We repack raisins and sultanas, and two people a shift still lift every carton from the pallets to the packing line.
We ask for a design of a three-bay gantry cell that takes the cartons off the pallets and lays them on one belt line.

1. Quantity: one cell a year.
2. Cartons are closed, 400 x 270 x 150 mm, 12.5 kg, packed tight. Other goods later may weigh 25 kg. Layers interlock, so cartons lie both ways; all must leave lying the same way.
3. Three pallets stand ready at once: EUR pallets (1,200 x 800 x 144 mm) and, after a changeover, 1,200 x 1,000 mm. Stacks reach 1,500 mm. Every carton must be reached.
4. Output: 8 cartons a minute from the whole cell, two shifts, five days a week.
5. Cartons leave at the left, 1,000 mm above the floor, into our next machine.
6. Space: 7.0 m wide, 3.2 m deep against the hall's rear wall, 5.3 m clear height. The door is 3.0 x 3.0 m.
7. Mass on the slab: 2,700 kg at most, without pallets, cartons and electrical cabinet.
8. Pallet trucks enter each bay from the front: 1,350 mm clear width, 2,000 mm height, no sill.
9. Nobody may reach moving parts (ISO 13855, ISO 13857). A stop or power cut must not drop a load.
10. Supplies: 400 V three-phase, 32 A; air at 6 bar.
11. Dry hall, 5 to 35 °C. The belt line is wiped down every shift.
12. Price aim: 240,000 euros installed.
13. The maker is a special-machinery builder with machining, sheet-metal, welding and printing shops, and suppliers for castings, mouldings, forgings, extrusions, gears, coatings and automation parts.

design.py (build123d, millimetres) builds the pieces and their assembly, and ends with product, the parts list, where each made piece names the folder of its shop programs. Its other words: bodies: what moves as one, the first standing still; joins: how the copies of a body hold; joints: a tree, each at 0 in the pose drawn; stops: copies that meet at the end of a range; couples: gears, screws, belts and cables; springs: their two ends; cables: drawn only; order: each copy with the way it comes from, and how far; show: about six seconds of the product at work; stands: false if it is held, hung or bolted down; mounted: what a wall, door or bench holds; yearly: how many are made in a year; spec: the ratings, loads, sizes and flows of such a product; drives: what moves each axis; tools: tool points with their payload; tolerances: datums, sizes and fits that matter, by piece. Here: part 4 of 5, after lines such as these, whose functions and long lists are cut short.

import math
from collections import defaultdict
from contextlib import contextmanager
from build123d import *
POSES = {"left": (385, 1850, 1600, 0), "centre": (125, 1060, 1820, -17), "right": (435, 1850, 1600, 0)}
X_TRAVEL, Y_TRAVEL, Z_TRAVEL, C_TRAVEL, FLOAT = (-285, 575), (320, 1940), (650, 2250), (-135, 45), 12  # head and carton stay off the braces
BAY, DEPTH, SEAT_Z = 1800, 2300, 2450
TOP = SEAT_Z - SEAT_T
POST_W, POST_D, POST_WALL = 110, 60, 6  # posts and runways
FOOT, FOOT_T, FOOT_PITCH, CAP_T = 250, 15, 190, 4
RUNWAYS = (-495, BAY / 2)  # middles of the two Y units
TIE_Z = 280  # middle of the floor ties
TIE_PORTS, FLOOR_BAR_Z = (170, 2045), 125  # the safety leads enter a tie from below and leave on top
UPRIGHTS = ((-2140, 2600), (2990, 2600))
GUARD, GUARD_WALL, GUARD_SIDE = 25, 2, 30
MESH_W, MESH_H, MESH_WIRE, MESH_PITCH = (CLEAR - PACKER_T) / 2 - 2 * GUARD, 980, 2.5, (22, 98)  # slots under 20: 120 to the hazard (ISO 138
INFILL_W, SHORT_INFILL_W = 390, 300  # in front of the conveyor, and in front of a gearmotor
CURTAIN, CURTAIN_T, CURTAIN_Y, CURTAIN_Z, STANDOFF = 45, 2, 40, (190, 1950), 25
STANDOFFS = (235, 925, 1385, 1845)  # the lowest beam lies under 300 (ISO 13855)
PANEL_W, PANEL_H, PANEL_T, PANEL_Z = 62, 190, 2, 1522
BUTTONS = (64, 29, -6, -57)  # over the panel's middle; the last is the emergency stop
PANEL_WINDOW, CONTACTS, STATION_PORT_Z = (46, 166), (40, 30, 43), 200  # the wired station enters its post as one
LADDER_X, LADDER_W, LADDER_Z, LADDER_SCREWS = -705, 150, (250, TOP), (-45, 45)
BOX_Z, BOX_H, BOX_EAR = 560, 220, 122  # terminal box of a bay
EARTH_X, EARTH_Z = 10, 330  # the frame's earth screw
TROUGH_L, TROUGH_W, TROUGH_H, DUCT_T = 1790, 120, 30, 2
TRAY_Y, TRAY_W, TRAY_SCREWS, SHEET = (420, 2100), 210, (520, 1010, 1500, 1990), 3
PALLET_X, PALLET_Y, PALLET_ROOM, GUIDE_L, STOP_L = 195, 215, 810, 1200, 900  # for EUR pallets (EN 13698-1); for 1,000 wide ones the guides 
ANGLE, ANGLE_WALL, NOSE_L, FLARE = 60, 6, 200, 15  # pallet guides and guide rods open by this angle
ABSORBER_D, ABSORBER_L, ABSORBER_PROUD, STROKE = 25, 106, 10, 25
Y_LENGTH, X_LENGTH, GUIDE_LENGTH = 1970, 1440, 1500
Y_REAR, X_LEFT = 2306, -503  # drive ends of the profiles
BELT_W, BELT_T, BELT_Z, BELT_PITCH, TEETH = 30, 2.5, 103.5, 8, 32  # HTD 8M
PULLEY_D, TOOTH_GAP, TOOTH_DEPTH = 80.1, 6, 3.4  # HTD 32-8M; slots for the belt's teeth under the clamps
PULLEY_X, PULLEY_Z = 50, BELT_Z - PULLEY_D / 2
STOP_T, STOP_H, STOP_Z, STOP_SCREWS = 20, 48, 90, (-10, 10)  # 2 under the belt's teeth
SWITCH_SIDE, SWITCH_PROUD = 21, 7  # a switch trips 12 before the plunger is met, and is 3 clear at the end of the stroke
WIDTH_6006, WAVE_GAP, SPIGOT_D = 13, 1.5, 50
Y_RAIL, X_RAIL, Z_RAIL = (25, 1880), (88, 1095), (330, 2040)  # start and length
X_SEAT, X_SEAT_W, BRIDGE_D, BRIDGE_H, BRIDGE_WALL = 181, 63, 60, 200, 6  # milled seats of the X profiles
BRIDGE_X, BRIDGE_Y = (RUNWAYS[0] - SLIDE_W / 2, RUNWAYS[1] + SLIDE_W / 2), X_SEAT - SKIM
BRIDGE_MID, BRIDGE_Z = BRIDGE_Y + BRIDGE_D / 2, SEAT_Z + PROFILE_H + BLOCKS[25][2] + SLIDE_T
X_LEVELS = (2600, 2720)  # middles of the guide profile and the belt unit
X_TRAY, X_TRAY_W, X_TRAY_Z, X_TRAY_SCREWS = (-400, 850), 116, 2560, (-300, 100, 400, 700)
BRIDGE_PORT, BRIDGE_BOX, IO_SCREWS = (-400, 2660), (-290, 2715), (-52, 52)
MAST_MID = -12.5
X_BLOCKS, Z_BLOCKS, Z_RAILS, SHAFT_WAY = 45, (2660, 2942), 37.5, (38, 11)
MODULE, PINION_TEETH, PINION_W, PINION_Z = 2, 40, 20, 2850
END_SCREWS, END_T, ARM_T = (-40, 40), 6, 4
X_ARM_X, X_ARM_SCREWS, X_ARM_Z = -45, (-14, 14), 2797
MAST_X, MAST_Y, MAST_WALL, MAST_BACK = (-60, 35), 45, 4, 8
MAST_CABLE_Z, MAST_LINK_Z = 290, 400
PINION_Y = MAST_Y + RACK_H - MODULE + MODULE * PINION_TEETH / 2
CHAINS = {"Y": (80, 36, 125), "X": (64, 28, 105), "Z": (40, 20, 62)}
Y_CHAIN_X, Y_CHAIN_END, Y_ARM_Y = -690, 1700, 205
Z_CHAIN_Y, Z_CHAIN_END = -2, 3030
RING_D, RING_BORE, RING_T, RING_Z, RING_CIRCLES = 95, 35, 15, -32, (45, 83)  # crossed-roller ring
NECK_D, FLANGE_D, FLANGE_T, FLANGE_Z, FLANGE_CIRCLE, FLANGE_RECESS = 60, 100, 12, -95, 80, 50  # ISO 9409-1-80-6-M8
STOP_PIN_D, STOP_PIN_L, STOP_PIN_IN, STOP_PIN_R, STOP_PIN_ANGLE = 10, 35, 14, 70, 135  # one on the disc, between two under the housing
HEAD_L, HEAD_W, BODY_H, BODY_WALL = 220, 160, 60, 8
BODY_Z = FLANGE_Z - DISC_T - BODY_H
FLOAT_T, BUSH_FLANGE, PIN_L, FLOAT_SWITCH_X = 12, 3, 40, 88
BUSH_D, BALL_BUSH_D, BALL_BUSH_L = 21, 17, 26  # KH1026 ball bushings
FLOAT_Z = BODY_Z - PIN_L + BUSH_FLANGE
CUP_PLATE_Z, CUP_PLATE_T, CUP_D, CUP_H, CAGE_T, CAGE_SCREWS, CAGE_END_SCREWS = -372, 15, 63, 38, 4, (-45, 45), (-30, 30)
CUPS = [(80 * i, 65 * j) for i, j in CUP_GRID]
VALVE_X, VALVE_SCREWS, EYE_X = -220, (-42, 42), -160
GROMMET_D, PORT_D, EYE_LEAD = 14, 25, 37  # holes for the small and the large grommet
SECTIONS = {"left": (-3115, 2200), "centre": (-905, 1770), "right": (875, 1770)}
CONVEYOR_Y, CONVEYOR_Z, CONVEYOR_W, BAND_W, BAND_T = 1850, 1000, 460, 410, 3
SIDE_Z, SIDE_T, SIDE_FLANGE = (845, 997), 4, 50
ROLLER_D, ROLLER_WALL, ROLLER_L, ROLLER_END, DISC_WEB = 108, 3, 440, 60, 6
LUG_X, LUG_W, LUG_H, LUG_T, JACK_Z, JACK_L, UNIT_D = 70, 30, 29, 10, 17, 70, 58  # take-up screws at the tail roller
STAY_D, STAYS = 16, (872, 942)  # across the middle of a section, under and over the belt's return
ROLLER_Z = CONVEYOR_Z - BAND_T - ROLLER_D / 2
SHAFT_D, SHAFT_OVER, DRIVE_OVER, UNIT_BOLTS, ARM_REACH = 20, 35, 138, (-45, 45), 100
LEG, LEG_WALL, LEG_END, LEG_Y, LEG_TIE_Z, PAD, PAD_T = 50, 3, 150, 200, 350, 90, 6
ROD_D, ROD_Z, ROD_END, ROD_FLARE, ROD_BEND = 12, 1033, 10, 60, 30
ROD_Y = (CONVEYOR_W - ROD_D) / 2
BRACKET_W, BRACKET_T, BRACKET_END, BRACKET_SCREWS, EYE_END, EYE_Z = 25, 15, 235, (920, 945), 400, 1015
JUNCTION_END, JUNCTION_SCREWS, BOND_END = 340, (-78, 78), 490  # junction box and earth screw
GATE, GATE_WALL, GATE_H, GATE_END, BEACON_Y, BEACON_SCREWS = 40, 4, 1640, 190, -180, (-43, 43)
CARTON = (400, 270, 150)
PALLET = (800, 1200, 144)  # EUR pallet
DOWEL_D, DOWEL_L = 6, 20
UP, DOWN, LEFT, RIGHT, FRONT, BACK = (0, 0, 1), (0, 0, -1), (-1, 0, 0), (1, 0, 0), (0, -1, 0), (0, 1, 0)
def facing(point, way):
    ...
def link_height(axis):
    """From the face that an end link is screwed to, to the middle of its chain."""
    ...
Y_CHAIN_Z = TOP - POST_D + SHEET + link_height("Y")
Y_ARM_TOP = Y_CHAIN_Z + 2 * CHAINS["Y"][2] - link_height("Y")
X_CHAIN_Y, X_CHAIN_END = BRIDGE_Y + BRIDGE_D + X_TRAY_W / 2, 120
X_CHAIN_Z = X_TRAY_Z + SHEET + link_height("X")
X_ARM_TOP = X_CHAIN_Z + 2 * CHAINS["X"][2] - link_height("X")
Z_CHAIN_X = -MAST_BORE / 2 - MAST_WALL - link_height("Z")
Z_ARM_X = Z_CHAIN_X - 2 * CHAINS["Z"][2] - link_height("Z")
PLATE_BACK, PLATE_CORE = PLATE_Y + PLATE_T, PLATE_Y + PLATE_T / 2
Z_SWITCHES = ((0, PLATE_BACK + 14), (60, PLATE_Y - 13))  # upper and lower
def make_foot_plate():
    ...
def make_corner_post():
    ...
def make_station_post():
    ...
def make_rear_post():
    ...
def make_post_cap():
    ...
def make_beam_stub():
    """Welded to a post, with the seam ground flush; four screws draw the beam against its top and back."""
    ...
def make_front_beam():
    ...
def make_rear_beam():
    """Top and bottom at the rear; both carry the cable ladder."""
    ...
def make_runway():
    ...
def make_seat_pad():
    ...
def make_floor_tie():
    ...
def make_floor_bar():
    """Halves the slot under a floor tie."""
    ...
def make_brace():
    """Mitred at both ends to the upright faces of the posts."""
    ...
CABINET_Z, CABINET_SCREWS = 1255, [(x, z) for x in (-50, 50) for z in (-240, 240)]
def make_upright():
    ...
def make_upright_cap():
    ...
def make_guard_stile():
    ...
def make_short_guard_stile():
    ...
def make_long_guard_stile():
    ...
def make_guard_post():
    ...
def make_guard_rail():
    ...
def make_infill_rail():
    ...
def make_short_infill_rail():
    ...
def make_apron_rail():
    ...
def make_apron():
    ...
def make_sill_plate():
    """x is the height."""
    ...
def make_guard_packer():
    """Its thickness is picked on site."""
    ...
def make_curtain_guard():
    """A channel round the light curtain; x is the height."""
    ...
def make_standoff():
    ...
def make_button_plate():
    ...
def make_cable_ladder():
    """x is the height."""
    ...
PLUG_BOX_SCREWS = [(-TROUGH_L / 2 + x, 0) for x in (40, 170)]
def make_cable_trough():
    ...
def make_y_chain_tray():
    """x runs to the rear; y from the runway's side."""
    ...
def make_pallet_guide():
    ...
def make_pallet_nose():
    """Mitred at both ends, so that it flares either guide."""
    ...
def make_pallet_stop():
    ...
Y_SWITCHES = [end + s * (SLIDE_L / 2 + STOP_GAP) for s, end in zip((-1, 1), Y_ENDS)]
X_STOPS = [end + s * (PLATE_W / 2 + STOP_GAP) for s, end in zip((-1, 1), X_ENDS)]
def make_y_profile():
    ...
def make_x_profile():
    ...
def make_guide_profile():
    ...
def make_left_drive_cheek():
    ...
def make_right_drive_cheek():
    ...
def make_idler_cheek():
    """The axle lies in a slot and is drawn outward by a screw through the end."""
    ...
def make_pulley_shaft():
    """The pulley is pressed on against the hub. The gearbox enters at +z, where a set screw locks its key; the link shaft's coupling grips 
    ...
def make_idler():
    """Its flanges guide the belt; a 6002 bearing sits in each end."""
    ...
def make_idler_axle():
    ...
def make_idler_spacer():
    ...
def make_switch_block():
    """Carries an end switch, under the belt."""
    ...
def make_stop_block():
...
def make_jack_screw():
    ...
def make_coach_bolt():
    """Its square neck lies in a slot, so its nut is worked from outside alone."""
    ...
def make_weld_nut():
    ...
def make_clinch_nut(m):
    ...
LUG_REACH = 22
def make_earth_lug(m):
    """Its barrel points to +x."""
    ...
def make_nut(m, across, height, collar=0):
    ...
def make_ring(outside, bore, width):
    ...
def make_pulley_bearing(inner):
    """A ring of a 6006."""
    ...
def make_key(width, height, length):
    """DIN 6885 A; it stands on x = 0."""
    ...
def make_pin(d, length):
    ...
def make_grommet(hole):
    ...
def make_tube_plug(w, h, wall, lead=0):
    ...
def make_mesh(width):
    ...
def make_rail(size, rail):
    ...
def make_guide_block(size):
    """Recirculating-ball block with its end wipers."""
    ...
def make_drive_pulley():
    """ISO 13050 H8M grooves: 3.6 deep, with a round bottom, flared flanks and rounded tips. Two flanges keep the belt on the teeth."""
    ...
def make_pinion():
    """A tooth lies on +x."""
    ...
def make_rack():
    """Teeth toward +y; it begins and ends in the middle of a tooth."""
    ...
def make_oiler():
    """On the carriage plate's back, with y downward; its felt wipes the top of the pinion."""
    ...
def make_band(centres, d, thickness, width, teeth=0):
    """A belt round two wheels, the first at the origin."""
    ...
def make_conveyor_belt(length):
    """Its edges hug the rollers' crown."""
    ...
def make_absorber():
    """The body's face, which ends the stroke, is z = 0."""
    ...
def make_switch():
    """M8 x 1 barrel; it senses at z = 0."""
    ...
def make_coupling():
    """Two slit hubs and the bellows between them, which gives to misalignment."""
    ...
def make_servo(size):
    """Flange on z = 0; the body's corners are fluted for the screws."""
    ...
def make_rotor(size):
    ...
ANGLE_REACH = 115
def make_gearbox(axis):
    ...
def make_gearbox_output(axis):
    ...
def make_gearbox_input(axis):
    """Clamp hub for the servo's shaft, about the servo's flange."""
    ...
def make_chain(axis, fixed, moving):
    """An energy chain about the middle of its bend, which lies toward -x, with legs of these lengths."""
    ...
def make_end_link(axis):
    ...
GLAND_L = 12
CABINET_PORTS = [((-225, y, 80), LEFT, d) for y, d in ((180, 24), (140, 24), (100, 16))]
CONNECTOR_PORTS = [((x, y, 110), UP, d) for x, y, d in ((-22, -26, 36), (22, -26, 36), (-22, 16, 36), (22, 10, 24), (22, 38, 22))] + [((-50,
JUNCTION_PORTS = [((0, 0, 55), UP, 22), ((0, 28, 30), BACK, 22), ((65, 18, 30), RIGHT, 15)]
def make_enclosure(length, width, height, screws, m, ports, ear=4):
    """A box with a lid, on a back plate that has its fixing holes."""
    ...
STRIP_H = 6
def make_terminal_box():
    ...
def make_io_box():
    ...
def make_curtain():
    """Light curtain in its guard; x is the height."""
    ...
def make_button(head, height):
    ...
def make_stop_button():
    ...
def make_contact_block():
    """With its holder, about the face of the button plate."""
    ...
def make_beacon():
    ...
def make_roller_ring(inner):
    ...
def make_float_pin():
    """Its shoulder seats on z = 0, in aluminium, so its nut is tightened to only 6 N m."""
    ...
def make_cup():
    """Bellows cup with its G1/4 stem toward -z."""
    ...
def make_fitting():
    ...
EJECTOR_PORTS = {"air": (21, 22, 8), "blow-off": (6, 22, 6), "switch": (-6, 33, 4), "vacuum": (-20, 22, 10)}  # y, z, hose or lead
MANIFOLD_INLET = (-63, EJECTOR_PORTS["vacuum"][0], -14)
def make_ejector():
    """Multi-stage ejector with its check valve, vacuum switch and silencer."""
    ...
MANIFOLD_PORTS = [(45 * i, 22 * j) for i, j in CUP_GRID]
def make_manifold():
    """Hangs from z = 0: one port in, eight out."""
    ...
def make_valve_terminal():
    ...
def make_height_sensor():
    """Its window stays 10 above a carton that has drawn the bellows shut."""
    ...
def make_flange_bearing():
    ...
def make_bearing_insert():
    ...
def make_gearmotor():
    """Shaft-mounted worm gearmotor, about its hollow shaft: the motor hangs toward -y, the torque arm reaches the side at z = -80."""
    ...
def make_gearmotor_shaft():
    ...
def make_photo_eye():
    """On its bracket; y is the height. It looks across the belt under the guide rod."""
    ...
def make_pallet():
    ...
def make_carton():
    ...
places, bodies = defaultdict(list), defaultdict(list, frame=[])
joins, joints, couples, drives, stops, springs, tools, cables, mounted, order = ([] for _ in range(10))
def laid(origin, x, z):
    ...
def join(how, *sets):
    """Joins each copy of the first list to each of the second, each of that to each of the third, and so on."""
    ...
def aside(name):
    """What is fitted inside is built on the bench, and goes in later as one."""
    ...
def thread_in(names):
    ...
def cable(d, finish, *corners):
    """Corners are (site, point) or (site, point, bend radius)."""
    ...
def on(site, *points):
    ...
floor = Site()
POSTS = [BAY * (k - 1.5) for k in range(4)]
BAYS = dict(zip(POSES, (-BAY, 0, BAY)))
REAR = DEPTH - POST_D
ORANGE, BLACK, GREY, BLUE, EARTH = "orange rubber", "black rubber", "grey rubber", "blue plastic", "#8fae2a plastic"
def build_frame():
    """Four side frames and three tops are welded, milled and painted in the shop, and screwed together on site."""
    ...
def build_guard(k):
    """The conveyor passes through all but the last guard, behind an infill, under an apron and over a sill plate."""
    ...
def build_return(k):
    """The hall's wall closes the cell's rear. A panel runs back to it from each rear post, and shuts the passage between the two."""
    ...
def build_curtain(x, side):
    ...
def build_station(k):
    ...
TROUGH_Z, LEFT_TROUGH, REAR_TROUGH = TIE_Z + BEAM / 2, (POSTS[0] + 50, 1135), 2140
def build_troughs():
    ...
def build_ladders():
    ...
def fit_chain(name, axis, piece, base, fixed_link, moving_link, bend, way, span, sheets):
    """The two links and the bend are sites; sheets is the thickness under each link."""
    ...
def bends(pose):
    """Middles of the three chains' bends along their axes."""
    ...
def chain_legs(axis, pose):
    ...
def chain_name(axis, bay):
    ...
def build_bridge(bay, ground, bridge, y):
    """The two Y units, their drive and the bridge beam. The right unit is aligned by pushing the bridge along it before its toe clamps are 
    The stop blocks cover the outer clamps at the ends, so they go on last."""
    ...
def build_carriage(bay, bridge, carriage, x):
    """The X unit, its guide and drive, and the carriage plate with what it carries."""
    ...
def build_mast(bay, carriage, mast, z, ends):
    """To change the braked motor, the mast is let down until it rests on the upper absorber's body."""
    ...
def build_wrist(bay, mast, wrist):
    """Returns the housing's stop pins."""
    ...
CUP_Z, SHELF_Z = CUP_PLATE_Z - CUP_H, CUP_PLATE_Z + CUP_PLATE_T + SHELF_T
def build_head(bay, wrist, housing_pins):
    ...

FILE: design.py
def wire_gantry(pose, ground, bridge, carriage, mast, wrist, cage, loops, y_unit, x_unit):
    """Each lane keeps its place across ladder and chains."""
    bend, ladder, box = bends(pose), REAR - 25, BOX_Z + BOX_H / 2 + STRIP_H
    (ry, rx, rz) = (CHAINS[a][2] for a in "YXZ")
    y_top, x_top, z_left, plug = Y_CHAIN_Z + 2 * ry, X_CHAIN_Z + 2 * rx, Z_CHAIN_X - 2 * rz, 133

    def through_y(lane):
        u = Y_CHAIN_X + lane
        return on(ground, (u, ladder, box), (u, ladder, Y_CHAIN_Z)) + [(loops["Y"], (u, bend["Y"] - ry, z), ry) for z in (Y_CHAIN_Z, y_top)]

    def through_x(lane):
        return [(loops["X"], (bend["X"] + rx, X_CHAIN_Y + lane, z), rx) for z in (X_CHAIN_Z, x_top)]

    def y_to_x(y_lane, x_lane):
        v = X_CHAIN_Y + x_lane
        return through_y(y_lane) + on(bridge, (Y_CHAIN_X + y_lane, v, y_top), (-560, v, y_top), (-440, v, X_CHAIN_Z)) + through_x(x_lane)

    def through_z(v):
        return [(loops["Z"], (u, v, bend["Z"] + rz), rz) for u in (z_left, Z_CHAIN_X)]

    def x_to_z(x_lane, u, v):
        return on(carriage, (u, X_CHAIN_Y + x_lane, x_top), (u, v, x_top), (z_left, v, 2920)) + through_z(v)

    y_motor, x_motor = (RUNWAYS[0] - 284, Y_REAR + PULLEY_X), (X_LEFT - PULLEY_X - 62, X_SEAT - PULLEY_Z)
    cable(12, ORANGE, *on(ground, (LADDER_X - 50, ladder, box), (LADDER_X - 50, ladder, 2520), (*y_motor, 2620), (*y_motor, SEAT_Z + PULLEY_Z + ANGLE_REACH + plug)))
    cable(12, ORANGE, *through_y(-27), *on(bridge, (Y_CHAIN_X - 27, 290, y_top), (Y_CHAIN_X - 27, 290, 2760), (*x_motor, 2800), (*x_motor, X_LEVELS[1] + 178 + plug)))
    cable(12, ORANGE, *y_to_x(-13, 19), *on(carriage, (-150, X_CHAIN_Y + 19, x_top), (-150, X_CHAIN_Y + 19, 2960), (60, 220, 2960), (205, PINION_Y, 3000), (205, PINION_Y, PINION_Z + ANGLE_REACH + plug)))
    cable(8, ORANGE, *y_to_x(-1, 7), *x_to_z(7, -135, Z_CHAIN_Y), *on(mast, (Z_CHAIN_X, Z_CHAIN_Y, MAST_CABLE_Z + 16), (0, Z_CHAIN_Y, MAST_CABLE_Z - 32), (0, Z_CHAIN_Y, 224)))
    cable(10, BLACK, *y_to_x(10, -5), *x_to_z(-5, -123, -12), (mast, (Z_CHAIN_X, -12, 90), 60), (mast, (-140, -12, 15), 90),
          (cage, (-280, -12, -50), 90), (cage, (-280, -12, -170), 70), *on(cage, (-212, -12, -225), (-212, -12, SHELF_Z + 62)))  # the loop is the slack for the wrist's turn
    bus_y, (box_x, box_z), lid = X_CHAIN_Y - 17, BRIDGE_BOX, BRIDGE_Y + BRIDGE_D + 20
    cable(8, BLACK, *through_y(23), *on(bridge, (Y_CHAIN_X + 23, bus_y, y_top), (-620, bus_y, y_top), (-500, lid, box_z), (box_x - 45, lid, box_z)))
    sockets = [(MAST_MID + u, PLATE_BACK + 36, Z_BLOCKS[1]) for u in (-30, 10, 30)]
    cable(8, BLACK, *on(bridge, (box_x + 45, lid, box_z), (-160, lid, box_z), (-60, bus_y, X_CHAIN_Z)), *through_x(-17),
          *on(carriage, (-118, bus_y, x_top), (-118, bus_y, Z_BLOCKS[1]), (sockets[0][0], 200, Z_BLOCKS[1]), sockets[0]))
    cable(8, BLACK, *on(carriage, (MAST_MID - 45, PLATE_BACK + 20, Z_BLOCKS[1]), (-140, PLATE_BACK + 20, Z_BLOCKS[1]), (-140, 70, 2880), (z_left, 8, 2880)), *through_z(8),
          (mast, (Z_CHAIN_X, 8, 70), 50), (mast, (-150, 8, 5), 90), (cage, (-325, 8, -55), 110), (cage, (-325, 8, -185), 60), *on(cage, (-258, 8, -228), (-258, 8, SHELF_Z + 85)))
    # End switches
    tail, tray = STOP_T + 6, TOP - POST_D + 6
    rear, front = Y_SWITCHES[0] - tail, Y_SWITCHES[1] + tail
    cable(4, GREY, *on(y_unit, (rear, -SWITCH_SIDE - 3, STOP_Z), (rear, -65, STOP_Z)), *on(ground, (LADDER_X + 58, ladder, 2490), (LADDER_X + 58, ladder, box)))
    cable(4, GREY, *on(y_unit, (front, -SWITCH_SIDE - 3, STOP_Z), (front, -85, STOP_Z)), *on(ground, (-580, 480, tray + 6), (-580, 2140, tray), (LADDER_X + 50, ladder, 2365), (LADDER_X + 50, ladder, box)))
    port = BRIDGE_PORT[0] - X_LEFT
    for at, s, socket_x in ((X_STOPS[0] - tail, -1, box_x - 30), (X_STOPS[1] + tail, 1, box_x - 10)):
        cable(4, GREY, *on(x_unit, (at, -SWITCH_SIDE - 3, STOP_Z), (at, -60, STOP_Z), (at, -60, 16), (port + 3 * s, -60, 16)),
              *on(bridge, (BRIDGE_PORT[0] + 3 * s, lid + 55 + 6 * s, BRIDGE_PORT[1]), (socket_x, lid + 55 + 6 * s, box_z), (socket_x, lid + 16, box_z)))
    cable(4, GREY, *on(carriage, (MAST_MID + 3, Z_SWITCHES[0][1], 2965), (50, Z_SWITCHES[0][1], 2965), (50, 175, 2965), (sockets[2][0], 175, Z_BLOCKS[1]), sockets[2]))
    u, v = MAST_MID + Z_SWITCHES[1][0], Z_SWITCHES[1][1] - 4
    cable(4, GREY, *on(carriage, (u, v + 4, 2588), (u, v + 4, 2606), (100, v, 2606), (100, v, 2763), (100, 190, 2763), (sockets[1][0], 190, Z_BLOCKS[1]), sockets[1]))

    # Head
    def from_ejector(use, finish, reach, *rest):
        y, z, d = EJECTOR_PORTS[use]
        cable(d, finish, *on(wrist, *[(u, y, BODY_Z + BODY_WALL + z) for u in (-68, reach)]), *on(cage, *[(u, y, h) for u, h in rest]))

    inlet = FLOAT_Z + MANIFOLD_INLET[2]
    from_ejector("air", BLUE, -176, (-176, SHELF_Z + 62))
    from_ejector("blow-off", BLUE, -194, (-194, SHELF_Z + 62))
    from_ejector("switch", GREY, -148, (-148, SHELF_Z + 15), (VALVE_X + 55, SHELF_Z + 15))
    from_ejector("vacuum", BLUE, -132, (-132, inlet), (MANIFOLD_INLET[0], inlet))  # its bend takes up the float
    for (a, b), (x, y) in zip(MANIFOLD_PORTS, CUPS):
        cable(6, BLACK, *on(cage, (a, b, FLOAT_Z - 32), (a, b, FLOAT_Z - 50), (x, y, CUP_PLATE_Z + 53), (x, y, CUP_PLATE_Z + 35)))
    cable(4, GREY, *on(cage, (EYE_X + 22, 0, SHELF_Z - 21), (EYE_X + EYE_LEAD, 0, SHELF_Z - 21), (EYE_X + EYE_LEAD, 0, SHELF_Z + 15), (VALVE_X + 55, 0, SHELF_Z + 15)))
    cable(4, GREY, *on(cage, (FLOAT_SWITCH_X, 0, FLOAT_Z - 13), (FLOAT_SWITCH_X, 0, -268), (70, 70, -268), (-125, 70, -268), (-135, 20, SHELF_Z + 15), (VALVE_X + 55, 20, SHELF_Z + 15)))


def build_gantry(bay):
    pose = x, y, z, turn = POSES[bay]
    span = lambda travel, now: [end - now for end in travel]
    ground = floor.at(Pos(BAYS[bay], 0, 0))
    over_belt = y == CONVEYOR_Y  # there the head lifts before it travels or turns, and leaves the belt before it descends
    lifted, away = ({"after": first} if over_belt else {} for first in ({f"{bay} Z": 200}, {f"{bay} Y": -800}))
    bridge = ground.joint(f"{bay} Y", "slide", BACK, (RUNWAYS[0], y + BRIDGE_MID, SEAT_Z + 70), span(Y_TRAVEL, y), **lifted).at(Pos(0, y, 0))
    carriage = bridge.joint(f"{bay} X", "slide", RIGHT, (x + MAST_MID, PLATE_BACK + 20, sum(X_LEVELS) / 2), span(X_TRAVEL, x), **lifted).at(Pos(x, 0, 0))
    mast = carriage.joint(f"{bay} Z", "slide", UP, (MAST_MID, MAST_Y + 10, PLATE_MID), span(Z_TRAVEL, z), **away).at(Pos(0, 0, z))
    wrist = mast.joint(f"{bay} C", "hinge", UP, (0, 0, RING_Z + RING_T / 2), span(C_TRAVEL, turn), **lifted).at(Rot(0, 0, turn))
    y_unit = build_bridge(bay, ground, bridge, y)
    x_unit, ends = build_carriage(bay, bridge, carriage, x)
    build_mast(bay, carriage, mast, z, ends)
    cage, cups = build_head(bay, wrist, build_wrist(bay, mast, wrist))
    bend, radius = bends(pose), {axis: CHAINS[axis][2] for axis in CHAINS}
    loops = {
        "Y": fit_chain(bridge.body, "Y", chain_name("Y", bay), ground, ground.at(laid((Y_CHAIN_X, Y_CHAIN_END, Y_CHAIN_Z - link_height("Y")), BACK, UP)), bridge.at(laid((Y_CHAIN_X, Y_ARM_Y, Y_ARM_TOP), BACK, UP)),
                       ground.at(laid((Y_CHAIN_X, bend["Y"], Y_CHAIN_Z + radius["Y"]), BACK, UP)), BACK, span(Y_TRAVEL, y), (SHEET, ARM_T)),
        "X": fit_chain(carriage.body, "X", chain_name("X", bay), bridge, bridge.at(Pos(X_CHAIN_END, X_CHAIN_Y, X_TRAY_Z + SHEET)), carriage.at(Pos(MAST_MID + X_ARM_X, X_CHAIN_Y, X_ARM_TOP)),
                       bridge.at(laid((bend["X"], X_CHAIN_Y, X_CHAIN_Z + radius["X"]), LEFT, UP)), RIGHT, span(X_TRAVEL, x), (SHEET, ARM_T)),
        "Z": fit_chain(mast.body, "Z", chain_name("Z", bay), carriage, carriage.at(laid((Z_ARM_X, Z_CHAIN_Y, Z_CHAIN_END), UP, RIGHT)), mast.at(laid((WEB_X, Z_CHAIN_Y, MAST_LINK_Z), UP, LEFT)),
                       carriage.at(laid((Z_CHAIN_X - radius["Z"], Z_CHAIN_Y, bend["Z"]), DOWN, RIGHT)), UP, span(Z_TRAVEL, z), (END_T, MAST_WALL))}
    wire_gantry(pose, ground, bridge, carriage, mast, wrist, cage, loops, y_unit, x_unit)
    return cage, cups


def build_conveyor(bay):
    """The welded stand is too long for a bath: its seams are pickled with paste. A section is carried in through the side frames."""
    start, length = SECTIONS[bay]
    site, half, size = floor.at(Pos(start + length / 2, CONVEYOR_Y, 0)), CONVEYOR_W / 2, "Long c" if length == LONG else "C"
    ends = lambda reach: [s * (length / 2 - reach) for s in (-1, 1)]
    outside = lambda x, s: laid((x, s * half, 0), (-s, 0, 0), (0, s, 0))
    rollers, tail_x = [], ends(ROLLER_END)[1]
    with aside(f"{bay} conveyor frame") as stand:
        bed = site.fit(size + "onveyor bed", laid((0, 0, CONVEYOR_Z - BAND_T), RIGHT, DOWN))
        legs = []
        for s in (-1, 1):
            with aside(f"{bay} {'front' if s < 0 else 'rear'} side") as flank:
                side, inner, inward = site.fit(size + "onveyor side", laid((0, s * half, 0), (s, 0, 0), (0, -s, 0))), s * (half - SIDE_T), (0, -s, 0)
                join("press", side, site.fit("Clinch nut M6", *[facing((x, inner, z), inward) for x in ends(BRACKET_END) for z in BRACKET_SCREWS], way=inward))
                join("weld", side, site.fit("Take-up lug", laid((tail_x - LUG_X, s * half, ROLLER_Z), (0, 0, s), LEFT), way=(0, s, 0)))
                if s < 0:
                    join("weld", side, site.fit("Weld nut", facing((ends(ROLLER_END + ARM_REACH)[0], inner, ROLLER_Z - 10), inward), way=inward))
            site.bring(flank, (0, s, 0))
            join("weld", bed, side)
            if s < 0:
                site.fit("Cross stay", *[facing((0, 0, z), BACK) for z in STAYS], way=BACK)
            site.screw(6, 16, [(0, s * half, z) for z in STAYS], (0, s, 0))
            for x in ends(LEG_END):
                head = site.fit("Leg pad", Pos(x, s * LEG_Y, SIDE_Z[0] - PAD_T), way=DOWN)
                legs += site.fit("Conveyor leg", Pos(x, s * LEG_Y, 0), way=DOWN)
                foot = site.fit("Leg pad", Pos(x, s * LEG_Y, 0), way=DOWN)
                join("weld", side, head, legs[-1:], foot)
                mounted.extend(foot)
            if bay == "left":
                join("weld", side, site.fit("Gate post", Pos(ends(GATE_END)[0], s * (half + GATE / 2), 0), way=(0, s, 0)))
        for k, x in enumerate(ends(LEG_END)):
            join("weld", legs[k::2], site.fit("Leg tie", Pos(x, 0, LEG_TIE_Z), way=LEFT))
        if bay == "left":
            join("weld", ["Gate post-1", "Gate post-2"], site.fit("Gate bar", Pos(ends(GATE_END)[0], 0, GATE_H - GATE / 2)))
    for x, name, piece in zip(ends(ROLLER_END), ("drive", "tail"), ("Drive shaft", "Tail shaft")):
        fixed = site.at(laid((x, 0, ROLLER_Z), RIGHT, FRONT))
        roller = fixed.joint(f"{bay} {name} roller", "hinge", UP)
        with aside(roller.body) as group:
            shell = roller.fit("Roller shell")
            shaft = roller.fit(piece, travel=ROLLER_L + 100)
            for s in (-1, 1):
                join("weld", shell, roller.fit("Roller disc", Pos(0, 0, s * (ROLLER_L / 2 - 8)), way=(0, 0, s), travel=200), shaft)
        rollers.append((fixed, roller, shell, group))
    with aside(f"{bay} conveyor") as section:
        site.bring(stand)
        for (fixed, roller, _, group), way in zip(rollers, (LEFT, RIGHT)):
            for s in (-1, 1):
                fixed.fit("Coach bolt", *[laid((0, y, s * (half - SIDE_T)), RIGHT, (0, 0, -s)) for y in UNIT_BOLTS], way=(0, 0, -s))
            site.bring(group, way, 150)
            for s in (-1, 1):
                face = laid((0, 0, s * half), (s, 0, 0), (0, 0, s))
                fixed.bring(fixed.add("Flange bearing", face) + roller.add("Bearing insert", face), (0, 0, s), 140)
                fixed.at(face).fit("Lock nut M8", *[Pos(0, y, 11) for y in UNIT_BOLTS])
                roller.at(face).fit("Set screw M6x6", facing((0, SHAFT_D / 2 + 6, 28), BACK), way=BACK, travel=10)
        band = thread_in(site.add("Long belt" if length == LONG else "Belt", Pos(ends(ROLLER_END)[0], 0, ROLLER_Z)))
        for s in (-1, 1):
            jack = site.at(facing((tail_x, s * (half + JACK_Z), ROLLER_Z), LEFT))
            jack.fit("Jack nut", Pos(0, 0, LUG_X + LUG_T), travel=10)
            jack.fit("Jack screw", Pos(0, 0, UNIT_D / 2 + JACK_L), travel=JACK_L + 5)
        (fixed, roller, shell, _), (_, tail, tail_shell, _) = rollers
        roller.fit("Roller key", Pos(SHAFT_D / 2 - 3.5, 0, GEARMOTOR_Z), way=RIGHT, travel=20)
        motor = fixed.bring(fixed.add("Gearmotor", Pos(0, 0, GEARMOTOR_Z)) + roller.add("Gearmotor shaft", Pos(0, 0, GEARMOTOR_Z)), UP, 110)
        roller.fit("Set screw M6x6", facing((0, SHAFT_D / 2 + 6, GEARMOTOR_Z + COLLAR_Z), BACK), way=BACK, travel=10)
        fixed.screw(8, 55, [(ARM_REACH, -10, GEARMOTOR_Z - 37)], UP)
        for s in (-1, 1):
            site.fit("Guide bracket", *[laid((x, s * half, 0), (0, s, 0), (s, 0, 0)) for x in ends(BRACKET_END)], way=(0, s, 0))
            site.screw(6, 25, [(x, s * (half + BRACKET_T), z) for x in ends(BRACKET_END) for z in BRACKET_SCREWS], (0, s, 0))
            site.fit("Long guide rod" if length == LONG else "Guide rod", laid((0, s * ROD_Y, ROD_Z), (s, 0, 0), UP), travel=40, then=(0, -100 * s, 0))
            site.screw(5, 25, [(x, s * (half + BRACKET_T), ROD_Z) for x in ends(BRACKET_END)], (0, s, 0))
        eye, junction = ends(EYE_END)[1], ends(JUNCTION_END)[0]
        site.fit("Photo-eye", outside(eye, 1), way=BACK)
        site.screw(4, 8, [(eye, half + 4, z) for z in BRACKET_SCREWS], BACK)
        site.fit("Junction box", laid((junction, 30 - half, SIDE_Z[0]), RIGHT, DOWN), way=DOWN)
        site.screw(4, 8, [(junction + u, 30 - half, SIDE_Z[0] - 4) for u in JUNCTION_SCREWS], DOWN)
        bond = site.at(laid((ends(BOND_END)[0], 30 - half, SIDE_Z[0]), LEFT, DOWN))
        bond.fit("Earth lug M4")
        bond.screw(4, 8, [(0, 0, 1)], UP)
        if bay == "left":
            for s, plug in ((-1, "Gate plug"), (1, "Gate grommet")):
                mouth = laid((ends(GATE_END)[0], s * (half + GATE), GATE_H - GATE / 2), RIGHT, (0, s, 0))
                join("press", ["Gate bar-1"], site.fit(plug, mouth, way=(0, s, 0), travel=20))
            site.fit("Beacon", Pos(ends(GATE_END)[0], BEACON_Y, GATE_H))
            site.screw(4, 10, [(ends(GATE_END)[0], BEACON_Y + y, GATE_H + 4) for y in BEACON_SCREWS], UP)
    site.bring(section, UP, TIE_Z + 50, (POSTS[0] - FOOT - start - length if bay == "left" else POSTS[-1] + FOOT - start, 0, 0))
    couples.append({"follows": tail.body, "drive": roller.body, "between": tail_shell + shell, "belt": band[0]})
    drives.append({"joint": roller.body, "by": motor, "rated": 32, "peak": 60, "speed": 310, "brake": False})  # 0.25 kW at 52 rpm: 0.3 m/s
    box = floor.at(Pos(BAYS[bay] + LADDER_X, REAR - 92, BOX_Z))
    cable(10, GREY, *on(box, (45, -GLAND_L, 60), (45, -200, 60)), *on(site, (junction, 30 - half, 735), (junction, 30 - half, SIDE_Z[0] - 55 - GLAND_L)))
    cable(4, EARTH, *on(bond, (LUG_REACH, 0, 3), (LUG_REACH + 10, 0, 3), (LUG_REACH + 38, -18, 30)), (site, (junction + 65 + GLAND_L, 12 - half, SIDE_Z[0] - 30)))
    cable(10, GREY, *on(site, (junction, 2 - half - GLAND_L, 815), (junction, -GEARMOTOR_Z, 815), (junction - 70, -GEARMOTOR_Z, 775)), (fixed, (145, 775 - ROLLER_Z, GEARMOTOR_Z)))
    cable(4, GREY, *on(site, (eye, half + 22, EYE_Z), (eye, half + 42, EYE_Z), (eye, half + 12, 830)), *on(box, (90, -56, 270), (20, 25, 200), (20, 25, BOX_H / 2 + GLAND_L)))
    if bay == "left":
        gate, bar, drop = ends(GATE_END)[0], GATE_H - GATE / 2, half + GATE + 30
        cable(4, GREY, *on(site, (gate, BEACON_Y, GATE_H), (gate, BEACON_Y, bar), (gate, drop, bar), (gate, drop, 900)), *on(box, (-200, -10, 80), (-100, 35, 80), (-60 - GLAND_L, 35, 80)))
    return band


def wire_floor():
    """Looms from the connector box to the terminal boxes, and the leads of curtains and stations."""
    start, low, lift = LEFT_TROUGH[1] + PLUG_BOX_SCREWS[1][0] - 15, TROUGH_Z + 14, TROUGH_Z + 90
    front, bottom, side, lane_y = REAR - 92 - GLAND_L, BOX_Z - BOX_H / 2 - GLAND_L, 60 + GLAND_L, REAR - 57
    boxes = [x + LADDER_X for x in BAYS.values()]
    left = lambda lane: [(LEFT_TROUGH[0] + lane, start, low), (LEFT_TROUGH[0] + lane, 1300, low)]
    cable(20, ORANGE, *on(floor, *left(36), (boxes[0] - 20, 1900, 560), (boxes[0] - 20, front, 560)))
    cable(14, BLACK, *on(floor, *left(17), (boxes[0] - 45, 1900, 600), (boxes[0] - 45, front, 600)))
    for lane, y, box in ((-2, 2180, boxes[1]), (-24, 2156, boxes[2])):
        u = LEFT_TROUGH[0] + lane
        cable(20, ORANGE, *on(floor, *left(lane), (u, 1950, lift), (u, y, lift), (-2420, y, lift), (-2200, y, low), (box - 150, y, low), (box - 20, lane_y, low), (box - 20, lane_y, bottom)))
    cabinet = (UPRIGHTS[0][0] - 180, UPRIGHTS[0][1] - 160, CABINET_Z - 225 - GLAND_L)
    cable(12, BLACK, *on(floor, *left(-42), (LEFT_TROUGH[0] - 42, 1900, 480), (LEFT_TROUGH[0] - 42, 2050, 780), (-2380, 2150, 780), (*cabinet[:2], 780), cabinet))
    cable(12, BLUE, *on(floor, (cabinet[0] + 40, *cabinet[1:]), (cabinet[0] + 40, cabinet[1], 600), (cabinet[0] + 40, lane_y, 600), (boxes[0] + side, lane_y, 600)))
    cable(6, GREY, *on(floor, (cabinet[0] + 80, *cabinet[1:]), (cabinet[0] + 80, cabinet[1], 640), (cabinet[0] + 80, lane_y, 640), (boxes[0] + side, lane_y, 640)))
    lug, level = POSTS[0] + EARTH_X + LUG_REACH, TROUGH_Z + DUCT_T + 50
    cable(6, EARTH, *on(floor, (lug, POST_D + 3, EARTH_Z), (lug + 26, POST_D + 3, EARTH_Z), (lug + 26, 130, EARTH_Z), (LEFT_TROUGH[0] + 30, 230, level), (LEFT_TROUGH[0] + 30, start - 100 - GLAND_L, level)))
    for a, b in zip(boxes, boxes[1:]):
        for d, finish, y, z in ((14, BLACK, 2128, 480), (12, BLUE, 2104, 520)):
            cable(d, finish, *on(floor, (a + side, lane_y, z), (a + 160, lane_y, z), (a + 450, y, low), (b - 450, y, low), (b - 160, lane_y, z), (b - side, lane_y, z)))
    # The safety leads run inside the floor ties and along the rear troughs, out of the heads' reach
    (entry, leave), under, rise, lane = TIE_PORTS, CURTAIN_Z[0] - 25, TROUGH_Z + 60, REAR_TROUGH - TROUGH_W / 2 + 7

    def from_curtain(x, s):
        out, u = x + s * (POST_W / 2 + STANDOFF + 27), x + 4 * s
        return [(out, CURTAIN_Y, STANDOFFS[0] + 20), (out, CURTAIN_Y, under), (u, entry + 4, under), (u, entry + 4, TIE_Z - 10), (u, leave + 4, TIE_Z - 10), (u, leave + 4, rise)]

    def along_trough(x, y, port, z):
        return [(x - 35, y, rise), (x - 200, y, low), (port + 170, y, low), (port, y, 400), (port, y, z), (port, front, z)]

    for x, box in zip(POSTS, boxes):
        over = x + BAY
        cable(6, GREY, *on(floor, *from_curtain(x, 1), (x + 50, lane, rise), (box + 10, lane, rise), (box + 10, lane, 470), (box + 10, front, 470)))
        cable(6, GREY, *on(floor, *from_curtain(over, -1), *along_trough(over, lane, box + 30, 490)))
        cable(7, BLACK, *on(floor, (over, POST_D / 2, PANEL_Z + BUTTONS[3] - CONTACTS[1] / 2), (over, POST_D / 2, STATION_PORT_Z), (over, entry - 4, STATION_PORT_Z),
                             (over, entry - 4, TIE_Z), (over, leave - 4, TIE_Z), (over, leave - 4, rise + 10), *along_trough(over, lane + 7, box + 45, 510)))


def stack_cartons(bay, shift, layers):
    """shift: of the bay's pallet place; layers: for each, which of its nine cartons are still there."""
    site, (long, wide, high) = floor.at(Pos(BAYS[bay] + PALLET_X + shift, PALLET_Y, 0)), CARTON
    for s in (-1, 1):
        guide = site.at(laid((s * PALLET_ROOM / 2, GUIDE_L / 2, 0), (0, -s, 0), UP))
        mounted.extend(angle := guide.fit("Pallet guide"))
        join("weld", angle, guide.fit("Pallet nose", Pos(s * GUIDE_L / 2, 0, 0) * Rot(0, 0, s * FLARE) * Pos(s * NOSE_L / 2, 0, 0)))
    mounted.extend(site.fit("Pallet stop", Pos(0, PALLET[1], 0)))
    pallet = site.fit("Pallet", Pos(0, PALLET[1] / 2, 0), way=FRONT, travel=1500)
    mounted.extend(pallet)  # a pallet only stands on the floor between its guides
    below = [(pallet[0], 0, PALLET[1] / 2, *PALLET[:2])]
    for level, left in enumerate(layers):
        spots, y = [], -9
        for turned in (False, False, False, True)[::1 if (len(layers) - level) % 2 else -1]:
            w, d, count = (wide, long, 3) if turned else (long, wide, 2)
            spots += [((k - (count - 1) / 2) * (w + 3), y + d / 2, w, d) for k in range(count)]
            y += d + 3
        spots = [spots[k] for k in left]
        names = site.fit("Carton", *[Pos(x, y, PALLET[2] + level * high) * Rot(0, 0, 0 if w == long else 90) for x, y, w, _ in spots])
        for name, (x, y, w, d) in zip(names, spots):
            join("rests", [name], [other for other, a, b, u, v in below if (w + u) / 2 - abs(x - a) > 20 and (d + v) / 2 - abs(y - b) > 20])
        below = [(name, *spot) for name, spot in zip(names, spots)]


FULL = range(9)
build_frame()
bands = {bay: build_conveyor(bay) for bay in ("centre", "right", "left")}
build_troughs()
for k in range(len(POSTS)):
    build_guard(k)
    build_return(k)
build_ladders()
heads = {bay: build_gantry(bay) for bay in BAYS}
for k in range(1, len(POSTS)):
    build_curtain(POSTS[k - 1], 1)
    build_curtain(POSTS[k], -1)
    build_station(k)
wire_floor()
stack_cartons("left", 0, [FULL, FULL, (0, 1, 2, 3, 4, 5, 6)])
stack_cartons("centre", 0, [FULL, FULL, FULL, range(4)])
stack_cartons("right", -60, [FULL, FULL, FULL, range(5)])
join("rests", floor.fit("Carton", Pos(-2720, CONVEYOR_Y, CONVEYOR_Z) * Rot(0, 0, 90), Pos(-2370, CONVEYOR_Y, CONVEYOR_Z), travel=20), bands["left"])
for bay, (cage, cups) in heads.items():
    offset, turn = (-80, 0) if bay == "centre" else (-20, 90)
    floor.bring(cage.add("Carton", Pos(offset, 0, CUP_Z - CARTON[2]) * Rot(0, 0, turn)), FRONT, 700)


def copies(piece, shape):
    return [place * shape for place in places[piece]]


if __name__ == "__main__":
    assembly = Compound(children=[
        *copies("Foot plate", make_foot_plate()),  # Foot plate
        *copies("Corner post", make_corner_post()),  # Corner post
        *copies("Station post", make_station_post()),  # Station post
        *copies("Rear post", make_rear_post()),  # Rear post
        *copies("Post cap", make_post_cap()),  # Post cap
        *copies("Beam stub", make_beam_stub()),  # Beam stub
        *copies("Front beam", make_front_beam()),  # Front beam
        *copies("Rear beam", make_rear_beam()),  # Rear beam
        *copies("Runway", make_runway()),  # Runway
        *copies("Seat pad", make_seat_pad()),  # Seat pad
        *copies("Floor tie", make_floor_tie()),  # Floor tie
        *copies("Floor bar", make_floor_bar()),  # Floor bar
        *copies("Brace", make_brace()),  # Brace
        *copies("Upright", make_upright()),  # Upright
        *copies("Upright cap", make_upright_cap()),  # Upright cap
        *copies("Guard post", make_guard_post()),  # Guard post
        *copies("Guard stile", make_guard_stile()),  # Guard stile
        *copies("Short guard stile", make_short_guard_stile()),  # Short guard stile
        *copies("Long guard stile", make_long_guard_stile()),  # Long guard stile
        *copies("Guard rail", make_guard_rail()),  # Guard rail
        *copies("Infill rail", make_infill_rail()),  # Infill rail
        *copies("Short infill rail", make_short_infill_rail()),  # Short infill rail
        *copies("Apron rail", make_apron_rail()),  # Apron rail
        *copies("Apron", make_apron()),  # Apron
        *copies("Sill plate", make_sill_plate()),  # Sill plate
        *copies("Guard packer", make_guard_packer()),  # Guard packer
        *copies("Curtain guard", make_curtain_guard()),  # Curtain guard
        *copies("Stand-off", make_standoff()),  # Stand-off
        *copies("Button plate", make_button_plate()),  # Button plate
        *copies("Cable ladder", make_cable_ladder()),  # Cable ladder
        *copies("Cable trough", make_cable_trough()),  # Cable trough
        *copies("Y chain tray", make_y_chain_tray()),  # Y chain tray
        *copies("Pallet guide", make_pallet_guide()),  # Pallet guide
        *copies("Pallet nose", make_pallet_nose()),  # Pallet nose
        *copies("Pallet stop", make_pallet_stop()),  # Pallet stop
        *copies("Y profile", make_y_profile()),  # Y profile
        *copies("X profile", make_x_profile()),  # X profile
        *copies("Guide profile", make_guide_profile()),  # Guide profile
        *copies("Left drive cheek", make_left_drive_cheek()),  # Left drive cheek
        *copies("Right drive cheek", make_right_drive_cheek()),  # Right drive cheek
        *copies("Idler cheek", make_idler_cheek()),  # Idler cheek
        *copies("Pulley shaft", make_pulley_shaft()),  # Pulley shaft
        *copies("Idler", make_idler()),  # Idler
        *copies("Idler axle", make_idler_axle()),  # Idler axle
        *copies("Idler spacer", make_idler_spacer()),  # Idler spacer
        *copies("Switch block", make_switch_block()),  # Switch block
        *copies("Stop block", make_stop_block()),  # Stop block
        *copies("Side stop block", make_side_stop_block()),  # Side stop block
        *copies("Toe clamp", make_toe_clamp()),  # Toe clamp
        *copies("Y slide", make_y_slide()),  # Y slide
        *copies("Belt clamp", make_belt_clamp()),  # Belt clamp
        *copies("Link shaft", make_link_shaft()),  # Link shaft
        *copies("Bridge beam", make_bridge_beam()),  # Bridge beam
        *copies("Bridge end", make_bridge_end()),  # Bridge end
        *copies("X chain tray", make_x_chain_tray()),  # X chain tray
        *copies("Y chain arm", make_y_chain_arm()),  # Y chain arm
        *copies("Carriage plate", make_carriage_plate()),  # Carriage plate
        *copies("Gear cheek", make_gear_cheek()),  # Gear cheek
        *copies("Bearing cheek", make_bearing_cheek()),  # Bearing cheek
        *copies("Pinion shaft", make_pinion_shaft()),  # Pinion shaft
        *copies("Pinion spacer", make_pinion_spacer()),  # Pinion spacer
        *copies("Carriage top", make_carriage_top()),  # Carriage top
        *copies("Carriage bottom", make_carriage_bottom()),  # Carriage bottom
        *copies("X chain arm", make_x_chain_arm()),  # X chain arm
        *copies("Mast", make_mast()),  # Mast
        *copies("Mast cover", make_mast_cover()),  # Mast cover
        *copies("Mast tab", make_mast_tab()),  # Mast tab
        *copies("Mast cap", make_mast_cap()),  # Mast cap
        *copies("Mast stop", make_mast_stop()),  # Mast stop
        *copies("Wrist plate", make_wrist_plate()),  # Wrist plate
        *copies("Wrist housing", make_wrist_housing()),  # Wrist housing
        *copies("Wrist shaft", make_wrist_shaft()),  # Wrist shaft
        *copies("Tool disc", make_tool_disc()),  # Tool disc
        *copies("Head body", make_head_body()),  # Head body
        *copies("Float plate", make_float_plate()),  # Float plate
        *copies("Float bush", make_float_bush()),  # Float bush
        *copies("Float spring", make_float_spring()),  # Float spring
        *copies("Cage plate", make_cage_plate()),  # Cage plate
        *copies("Cage end", make_cage_end()),  # Cage end
        *copies("Cup plate", make_cup_plate()),  # Cup plate
        *copies("Valve shelf", make_valve_shelf()),  # Valve shelf
        *copies("Conveyor side", make_conveyor_side()),  # Conveyor side
        *copies("Long conveyor side", make_long_conveyor_side()),  # Long conveyor side
        *copies("Conveyor bed", make_conveyor_bed()),  # Conveyor bed
        *copies("Long conveyor bed", make_long_conveyor_bed()),  # Long conveyor bed
        *copies("Cross stay", make_cross_stay()),  # Cross stay
        *copies("Conveyor leg", make_conveyor_leg()),  # Conveyor leg
        *copies("Leg tie", make_leg_tie()),  # Leg tie
        *copies("Leg pad", make_leg_pad()),  # Leg pad
        *copies("Roller shell", make_roller_shell()),  # Roller shell
        *copies("Roller disc", make_roller_disc()),  # Roller disc
        *copies("Drive shaft", make_drive_shaft()),  # Drive shaft
        *copies("Tail shaft", make_tail_shaft()),  # Tail shaft
        *copies("Guide rod", make_guide_rod()),  # Guide rod
        *copies("Long guide rod", make_long_guide_rod()),  # Long guide rod
        *copies("Guide bracket", make_guide_bracket()),  # Guide bracket
        *copies("Gate post", make_gate_post()),  # Gate post
        *copies("Gate bar", make_gate_bar()),  # Gate bar
        *copies("Take-up lug", make_takeup_lug()),  # Take-up lug

        *copies("Mesh", make_mesh(MESH_W)),  # Mesh
        *copies("Infill mesh", make_mesh(INFILL_W)),  # Infill mesh
        *copies("Short infill mesh", make_mesh(SHORT_INFILL_W)),  # Short infill mesh
        *copies("Grommet", make_grommet(GROMMET_D)),  # Grommet
        *copies("Large grommet", make_grommet(PORT_D)),  # Large grommet
        *copies("Guard plug", make_tube_plug(GUARD, GUARD, GUARD_WALL)),  # Guard plug
        *copies("Guard post plug", make_tube_plug(GUARD, 2 * GUARD, GUARD_WALL)),  # Guard post plug
        *copies("Gate plug", make_tube_plug(GATE, GATE, GATE_WALL)),  # Gate plug
        *copies("Gate grommet", make_tube_plug(GATE, GATE, GATE_WALL, 6)),  # Gate grommet
        *copies("Y rail", make_rail(25, Y_RAIL)),  # Y rail
        *copies("X rail", make_rail(20, X_RAIL)),  # X rail
        *copies("Z rail", make_rail(20, Z_RAIL)),  # Z rail
        *copies("Guide block 25", make_guide_block(25)),  # Guide block 25
        *copies("Guide block 20", make_guide_block(20)),  # Guide block 20
        *copies("Drive pulley", make_drive_pulley()),  # Drive pulley
        *copies("Pinion", make_pinion()),  # Pinion
        *copies("Rack", make_rack()),  # Rack
        *copies("Oiler", make_oiler()),  # Oiler
        *copies("Y belt", make_band(Y_LENGTH + 2 * PULLEY_X, PULLEY_D, BELT_T, BELT_W, TOOTH_DEPTH)),  # Y belt
        *copies("X belt", make_band(X_LENGTH + 2 * PULLEY_X, PULLEY_D, BELT_T, BELT_W, TOOTH_DEPTH)),  # X belt
        *copies("Bearing 6006 inner", make_pulley_bearing(True)),  # Bearing 6006 inner
        *copies("Bearing 6006 outer", make_pulley_bearing(False)),  # Bearing 6006 outer
        *copies("Bearing 6005 inner", make_ring(32, 25, 12)),  # Bearing 6005 inner
        *copies("Bearing 6005 outer", make_ring(47, 32.4, 12)),  # Bearing 6005 outer
        *copies("Bearing 6002 inner", make_ring(20.4, 15, 9)),  # Bearing 6002 inner
        *copies("Bearing 6002 outer", make_ring(32, 20.8, 9)),  # Bearing 6002 outer
        *copies("Wave washer", make_ring(54, 47, WAVE_GAP)),  # Wave washer
        *copies("Shock absorber", make_absorber()),  # Shock absorber
        *copies("Absorber nut", make_nut(ABSORBER_D, 32, 8)),  # Absorber nut
        *copies("End switch", make_switch()),  # End switch
        *copies("Float switch", make_switch()),  # Float switch
        *copies("Switch nut", make_nut(8, 13, 4)),  # Switch nut
        *copies("Coupling", make_coupling()),  # Coupling
        *copies("Servo 750 W", make_servo("large")),  # Servo 750 W
        *copies("Servo 750 W rotor", make_rotor("large")),  # Servo 750 W rotor
        *copies("Servo 1.5 kW", make_servo("large")),  # Servo 1.5 kW
        *copies("Servo 1.5 kW rotor", make_rotor("large")),  # Servo 1.5 kW rotor
        *copies("Servo 200 W", make_servo("small")),  # Servo 200 W
        *copies("Servo 200 W rotor", make_rotor("small")),  # Servo 200 W rotor
        *copies("Y gearbox", make_gearbox("Y")),  # Y gearbox
        *copies("Y gearbox input", make_gearbox_input("Y")),  # Y gearbox input
        *copies("Y gearbox output", make_gearbox_output("Y")),  # Y gearbox output
        *copies("X gearbox", make_gearbox("X")),  # X gearbox
        *copies("X gearbox input", make_gearbox_input("X")),  # X gearbox input
        *copies("X gearbox output", make_gearbox_output("X")),  # X gearbox output
        *copies("Z gearbox", make_gearbox("Z")),  # Z gearbox
        *copies("Z gearbox input", make_gearbox_input("Z")),  # Z gearbox input
        *copies("Z gearbox output", make_gearbox_output("Z")),  # Z gearbox output
        *copies("C gearbox", make_gearbox("C")),  # C gearbox
        *copies("C gearbox input", make_gearbox_input("C")),  # C gearbox input
        *copies("C gearbox output", make_gearbox_output("C")),  # C gearbox output
        *copies("Y chain", make_chain("Y", *chain_legs("Y", POSES["left"]))),  # Y chain
        *copies("Y chain centre", make_chain("Y", *chain_legs("Y", POSES["centre"]))),  # Y chain centre
        *copies("X chain left", make_chain("X", *chain_legs("X", POSES["left"]))),  # X chain left
        *copies("X chain centre", make_chain("X", *chain_legs("X", POSES["centre"]))),  # X chain centre
        *copies("X chain right", make_chain("X", *chain_legs("X", POSES["right"]))),  # X chain right
        *copies("Z chain", make_chain("Z", *chain_legs("Z", POSES["left"]))),  # Z chain
        *copies("Z chain centre", make_chain("Z", *chain_legs("Z", POSES["centre"]))),  # Z chain centre
        *copies("Y end link", make_end_link("Y")),  # Y end link
        *copies("X end link", make_end_link("X")),  # X end link
        *copies("Z end link", make_end_link("Z")),  # Z end link
        *copies("Pinion key", make_key(8, 7, 18)),  # Pinion key
        *copies("Roller ring outer", make_roller_ring(False)),  # Roller ring outer
        *copies("Roller ring inner", make_roller_ring(True)),  # Roller ring inner
        *copies("Lip seal", make_ring(75, NECK_D, 8)),  # Lip seal
        *copies("Dowel", make_pin(8, 20)),  # Dowel
        *copies("Cheek dowel", make_pin(DOWEL_D, DOWEL_L)),  # Cheek dowel
        *copies("Stop pin", make_pin(STOP_PIN_D, STOP_PIN_L)),  # Stop pin
        *copies("Float pin", make_float_pin()),  # Float pin
        *copies("Ball bushing", make_ring(BALL_BUSH_D, 10.05, BALL_BUSH_L)),  # Ball bushing
        *copies("Ejector", make_ejector()),  # Ejector
        *copies("Manifold", make_manifold()),  # Manifold
        *copies("Suction cup", make_cup()),  # Suction cup
        *copies("Hose fitting", make_fitting()),  # Hose fitting
        *copies("Valve terminal", make_valve_terminal()),  # Valve terminal
        *copies("Height sensor", make_height_sensor()),  # Height sensor
        *copies("IO box", make_io_box()),  # IO box
        *copies("Terminal box", make_terminal_box()),  # Terminal box
        *copies("Connector box", make_enclosure(100, 104, 110, [(-65, 0), (65, 0)], 4, CONNECTOR_PORTS)),  # Connector box
        *copies("Junction box", make_enclosure(130, 56, 55, [(x, 0) for x in JUNCTION_SCREWS], 4, JUNCTION_PORTS)),  # Junction box
        *copies("Air cabinet", make_enclosure(450, 480, 200, [(z, x) for x, z in CABINET_SCREWS], 8, CABINET_PORTS)),  # Air cabinet
        *copies("Light curtain", make_curtain()),  # Light curtain
        *copies("Push button", make_button(23, 13)),  # Push button
        *copies("Green lamp", make_button(23, 16)),  # Green lamp
        *copies("Stop button", make_stop_button()),  # Stop button
        *copies("Stop collar", make_ring(58, 22.3, 1)),  # Stop collar
        *copies("Button nut", make_nut(22, 25, 6)),  # Button nut
        *copies("Contact block", make_contact_block()),  # Contact block
        *copies("Beacon", make_beacon()),  # Beacon
        *copies("Belt", make_conveyor_belt(SHORT)),  # Belt
        *copies("Long belt", make_conveyor_belt(LONG)),  # Long belt
        *copies("Flange bearing", make_flange_bearing()),  # Flange bearing
        *copies("Bearing insert", make_bearing_insert()),  # Bearing insert
        *copies("Gearmotor", make_gearmotor()),  # Gearmotor
        *copies("Gearmotor shaft", make_gearmotor_shaft()),  # Gearmotor shaft
        *copies("Roller key", make_key(6, 6, 50)),  # Roller key
        *copies("Photo-eye", make_photo_eye()),  # Photo-eye
        *copies("Coach bolt", make_coach_bolt()),  # Coach bolt
        *copies("Lock nut M8", make_nut(8, 13, 6.8, 2.4)),  # Lock nut M8
        *copies("Lock nut M5", make_nut(5, 8, 4.7, 1.5)),  # Lock nut M5
        *copies("Jack screw", make_jack_screw()),  # Jack screw
        *copies("Jack nut", make_nut(8, 13, 4)),  # Jack nut
        *copies("Weld nut", make_weld_nut()),  # Weld nut
        *copies("Clinch nut M4", make_clinch_nut(4)),  # Clinch nut M4
        *copies("Clinch nut M6", make_clinch_nut(6)),  # Clinch nut M6
        *copies("Earth lug M6", make_earth_lug(6)),  # Earth lug M6
        *copies("Earth lug M4", make_earth_lug(4)),  # Earth lug M4
        *copies("Rack screw", make_rack_screw()),  # Rack screw
        *copies("Flange screw", make_flange_screw()),  # Flange screw
        *copies("Set screw M5x6", make_set_screw(5, 6)),  # Set screw M5x6
        *copies("Set screw M6x6", make_set_screw(6, 6)),  # Set screw M6x6
        *copies("Set screw M6x10", make_set_screw(6, 10)),  # Set screw M6x10
        *copies("Screw M4x8", make_screw(4, 8)),  # Screw M4x8
        *copies("Screw M4x10", make_screw(4, 10)),  # Screw M4x10
        *copies("Screw M4x12", make_screw(4, 12)),  # Screw M4x12
        *copies("Screw M4x20", make_screw(4, 20)),  # Screw M4x20
        *copies("Screw M5x10", make_screw(5, 10)),  # Screw M5x10
        *copies("Screw M5x12", make_screw(5, 12)),  # Screw M5x12
        *copies("Screw M5x16", make_screw(5, 16)),  # Screw M5x16
        *copies("Screw M5x20", make_screw(5, 20)),  # Screw M5x20
        *copies("Screw M5x25", make_screw(5, 25)),  # Screw M5x25
        *copies("Screw M5x40", make_screw(5, 40)),  # Screw M5x40
        *copies("Screw M5x50", make_screw(5, 50)),  # Screw M5x50
        *copies("Screw M6x10", make_screw(6, 10)),  # Screw M6x10
        *copies("Screw M6x12", make_screw(6, 12)),  # Screw M6x12
        *copies("Screw M6x16", make_screw(6, 16)),  # Screw M6x16
        *copies("Screw M6x20", make_screw(6, 20)),  # Screw M6x20
        *copies("Screw M6x25", make_screw(6, 25)),  # Screw M6x25
        *copies("Screw M6x35", make_screw(6, 35)),  # Screw M6x35
        *copies("Screw M6x40", make_screw(6, 40)),  # Screw M6x40
        *copies("Screw M6x45", make_screw(6, 45)),  # Screw M6x45
        *copies("Screw M6x70", make_screw(6, 70)),  # Screw M6x70
        *copies("Screw M8x12", make_screw(8, 12)),  # Screw M8x12
        *copies("Screw M8x20", make_screw(8, 20)),  # Screw M8x20
        *copies("Screw M8x25", make_screw(8, 25)),  # Screw M8x25
        *copies("Screw M8x30", make_screw(8, 30)),  # Screw M8x30
        *copies("Screw M8x50", make_screw(8, 50)),  # Screw M8x50
        *copies("Screw M8x55", make_screw(8, 55)),  # Screw M8x55
        *copies("Screw M10x30", make_screw(10, 30)),  # Screw M10x30
        *copies("Pallet", make_pallet()),  # Pallet
        *copies("Carton", make_carton()),  # Carton
    ])

STEEL, STAINLESS, C45 = "mild steel S235", "stainless steel 304", "steel C45"
ALU, EXTRUDED, ALU_SHEET = "aluminium 6061-T6", "aluminium 6063-T6", "aluminium 5052-H32"
FRAME_GREY, DARK_GREY, BLACK_PAINT, NATURAL, BLACK_ALU = "#8f9194 paint", "#45474b paint", "black paint", "aluminium", "black anodised"
MADE = {
    "Foot plate": (STEEL, FRAME_GREY), "Corner post": (STEEL, FRAME_GREY), "Station post": (STEEL, FRAME_GREY), "Rear post": (STEEL, FRAME_GREY),
    "Post cap": (STEEL, FRAME_GREY), "Front beam": (STEEL, FRAME_GREY), "Rear beam": (STEEL, FRAME_GREY), "Runway": (STEEL, FRAME_GREY), "Floor tie": (STEEL, FRAME_GREY),
    "Brace": (STEEL, FRAME_GREY), "Upright": (STEEL, "#24425f paint"), "Upright cap": (STEEL, "#24425f paint"), "Guard post": (STEEL, BLACK_PAINT),
    "Guard stile": (STEEL, BLACK_PAINT), "Short guard stile": (STEEL, BLACK_PAINT), "Guard rail": (STEEL, BLACK_PAINT), "Curtain guard": (STEEL, FRAME_GREY),
    "Stand-off": (STAINLESS, "stainless steel"), "Button plate": (STAINLESS, "stainless steel"), "Cable ladder": (STEEL, DARK_GREY), "Cable trough": (STEEL, DARK_GREY),
    "Y chain tray": (STEEL, FRAME_GREY), "Pallet guide": (STEEL, FRAME_GREY), "Pallet stop": (STEEL, FRAME_GREY), "Y profile": (EXTRUDED, NATURAL),
    "X profile": (EXTRUDED, NATURAL), "Guide profile": (EXTRUDED, NATURAL), "Left drive cheek": (ALU, NATURAL), "Right drive cheek": (ALU, NATURAL),
    "Idler cheek": (ALU, NATURAL), "Pulley shaft": (C45, "blackened steel"), "Idler": (ALU, "aluminium"), "Idler axle": (STAINLESS, "stainless steel"),
    "Idler spacer": (STAINLESS, "stainless steel"), "Stop block": (ALU, BLACK_ALU), "Toe clamp": (ALU, BLACK_ALU), "Y slide": (ALU, NATURAL),
    "Belt clamp": (STAINLESS, "stainless steel"), "Link shaft": (STAINLESS, "stainless steel"), "Bridge beam": (EXTRUDED, NATURAL), "X chain tray": (ALU_SHEET, NATURAL),
    "Y chain arm": (STAINLESS, "stainless steel"), "Carriage plate": (ALU, NATURAL), "Gear cheek": (ALU, NATURAL), "Bearing cheek": (ALU, NATURAL),
    "Pinion shaft": (C45, "blackened steel"), "Pinion spacer": (ALU, "aluminium"), "Carriage top": (ALU_SHEET, BLACK_ALU),
    "Carriage bottom": (ALU_SHEET, BLACK_ALU), "X chain arm": (STAINLESS, "stainless steel"), "Mast": (EXTRUDED, NATURAL),
    "Mast cap": (ALU, NATURAL), "Mast stop": (ALU, NATURAL), "Wrist plate": (ALU, BLACK_ALU), "Wrist housing": (ALU, BLACK_ALU), "Wrist shaft": (C45, "blackened steel"),
    "Tool disc": (ALU, BLACK_ALU), "Head body": (EXTRUDED, NATURAL), "Float plate": (ALU, BLACK_ALU), "Float bush": (ALU, NATURAL),
    "Float spring": (STAINLESS, "stainless steel"), "Cage plate": (ALU_SHEET, DARK_GREY), "Cup plate": (ALU, BLACK_ALU), "Valve shelf": (ALU_SHEET, NATURAL),
    "Conveyor side": (STAINLESS, "stainless steel"), "Long conveyor side": (STAINLESS, "stainless steel"), "Conveyor bed": (STAINLESS, "stainless steel"),
    "Long conveyor bed": (STAINLESS, "stainless steel"), "Conveyor leg": (STAINLESS, "stainless steel"), "Leg tie": (STAINLESS, "stainless steel"),
    "Leg pad": (STAINLESS, "stainless steel"), "Roller shell": (STAINLESS, "stainless steel"), "Roller disc": (STAINLESS, "stainless steel"),
    "Drive shaft": (STAINLESS, "stainless steel"), "Tail shaft": (STAINLESS, "stainless steel"), "Guide rod": (STAINLESS, "stainless steel"),
    "Long guide rod": (STAINLESS, "stainless steel"), "Guide bracket": (ALU, BLACK_ALU), "Gate post": (STAINLESS, "stainless steel"),
    "Gate bar": (STAINLESS, "stainless steel"), "Take-up lug": (STAINLESS, "stainless steel"), "Cross stay": (STAINLESS, "stainless steel"),
    "Beam stub": (STEEL, FRAME_GREY), "Seat pad": (STEEL, FRAME_GREY), "Floor bar": (STEEL, FRAME_GREY), "Pallet nose": (STEEL, FRAME_GREY),
    "Long guard stile": (STEEL, BLACK_PAINT), "Infill rail": (STEEL, BLACK_PAINT), "Short infill rail": (STEEL, BLACK_PAINT), "Apron rail": (STEEL, BLACK_PAINT),
    "Apron": ("PC", "clear"), "Sill plate": (STEEL, BLACK_PAINT), "Guard packer": (STEEL, BLACK_PAINT), "Switch block": (ALU, BLACK_ALU), "Side stop block": (ALU, BLACK_ALU),
    "Bridge end": (ALU, NATURAL), "Mast cover": (ALU_SHEET, NATURAL), "Mast tab": (ALU_SHEET, NATURAL), "Cage end": (ALU_SHEET, DARK_GREY),
}
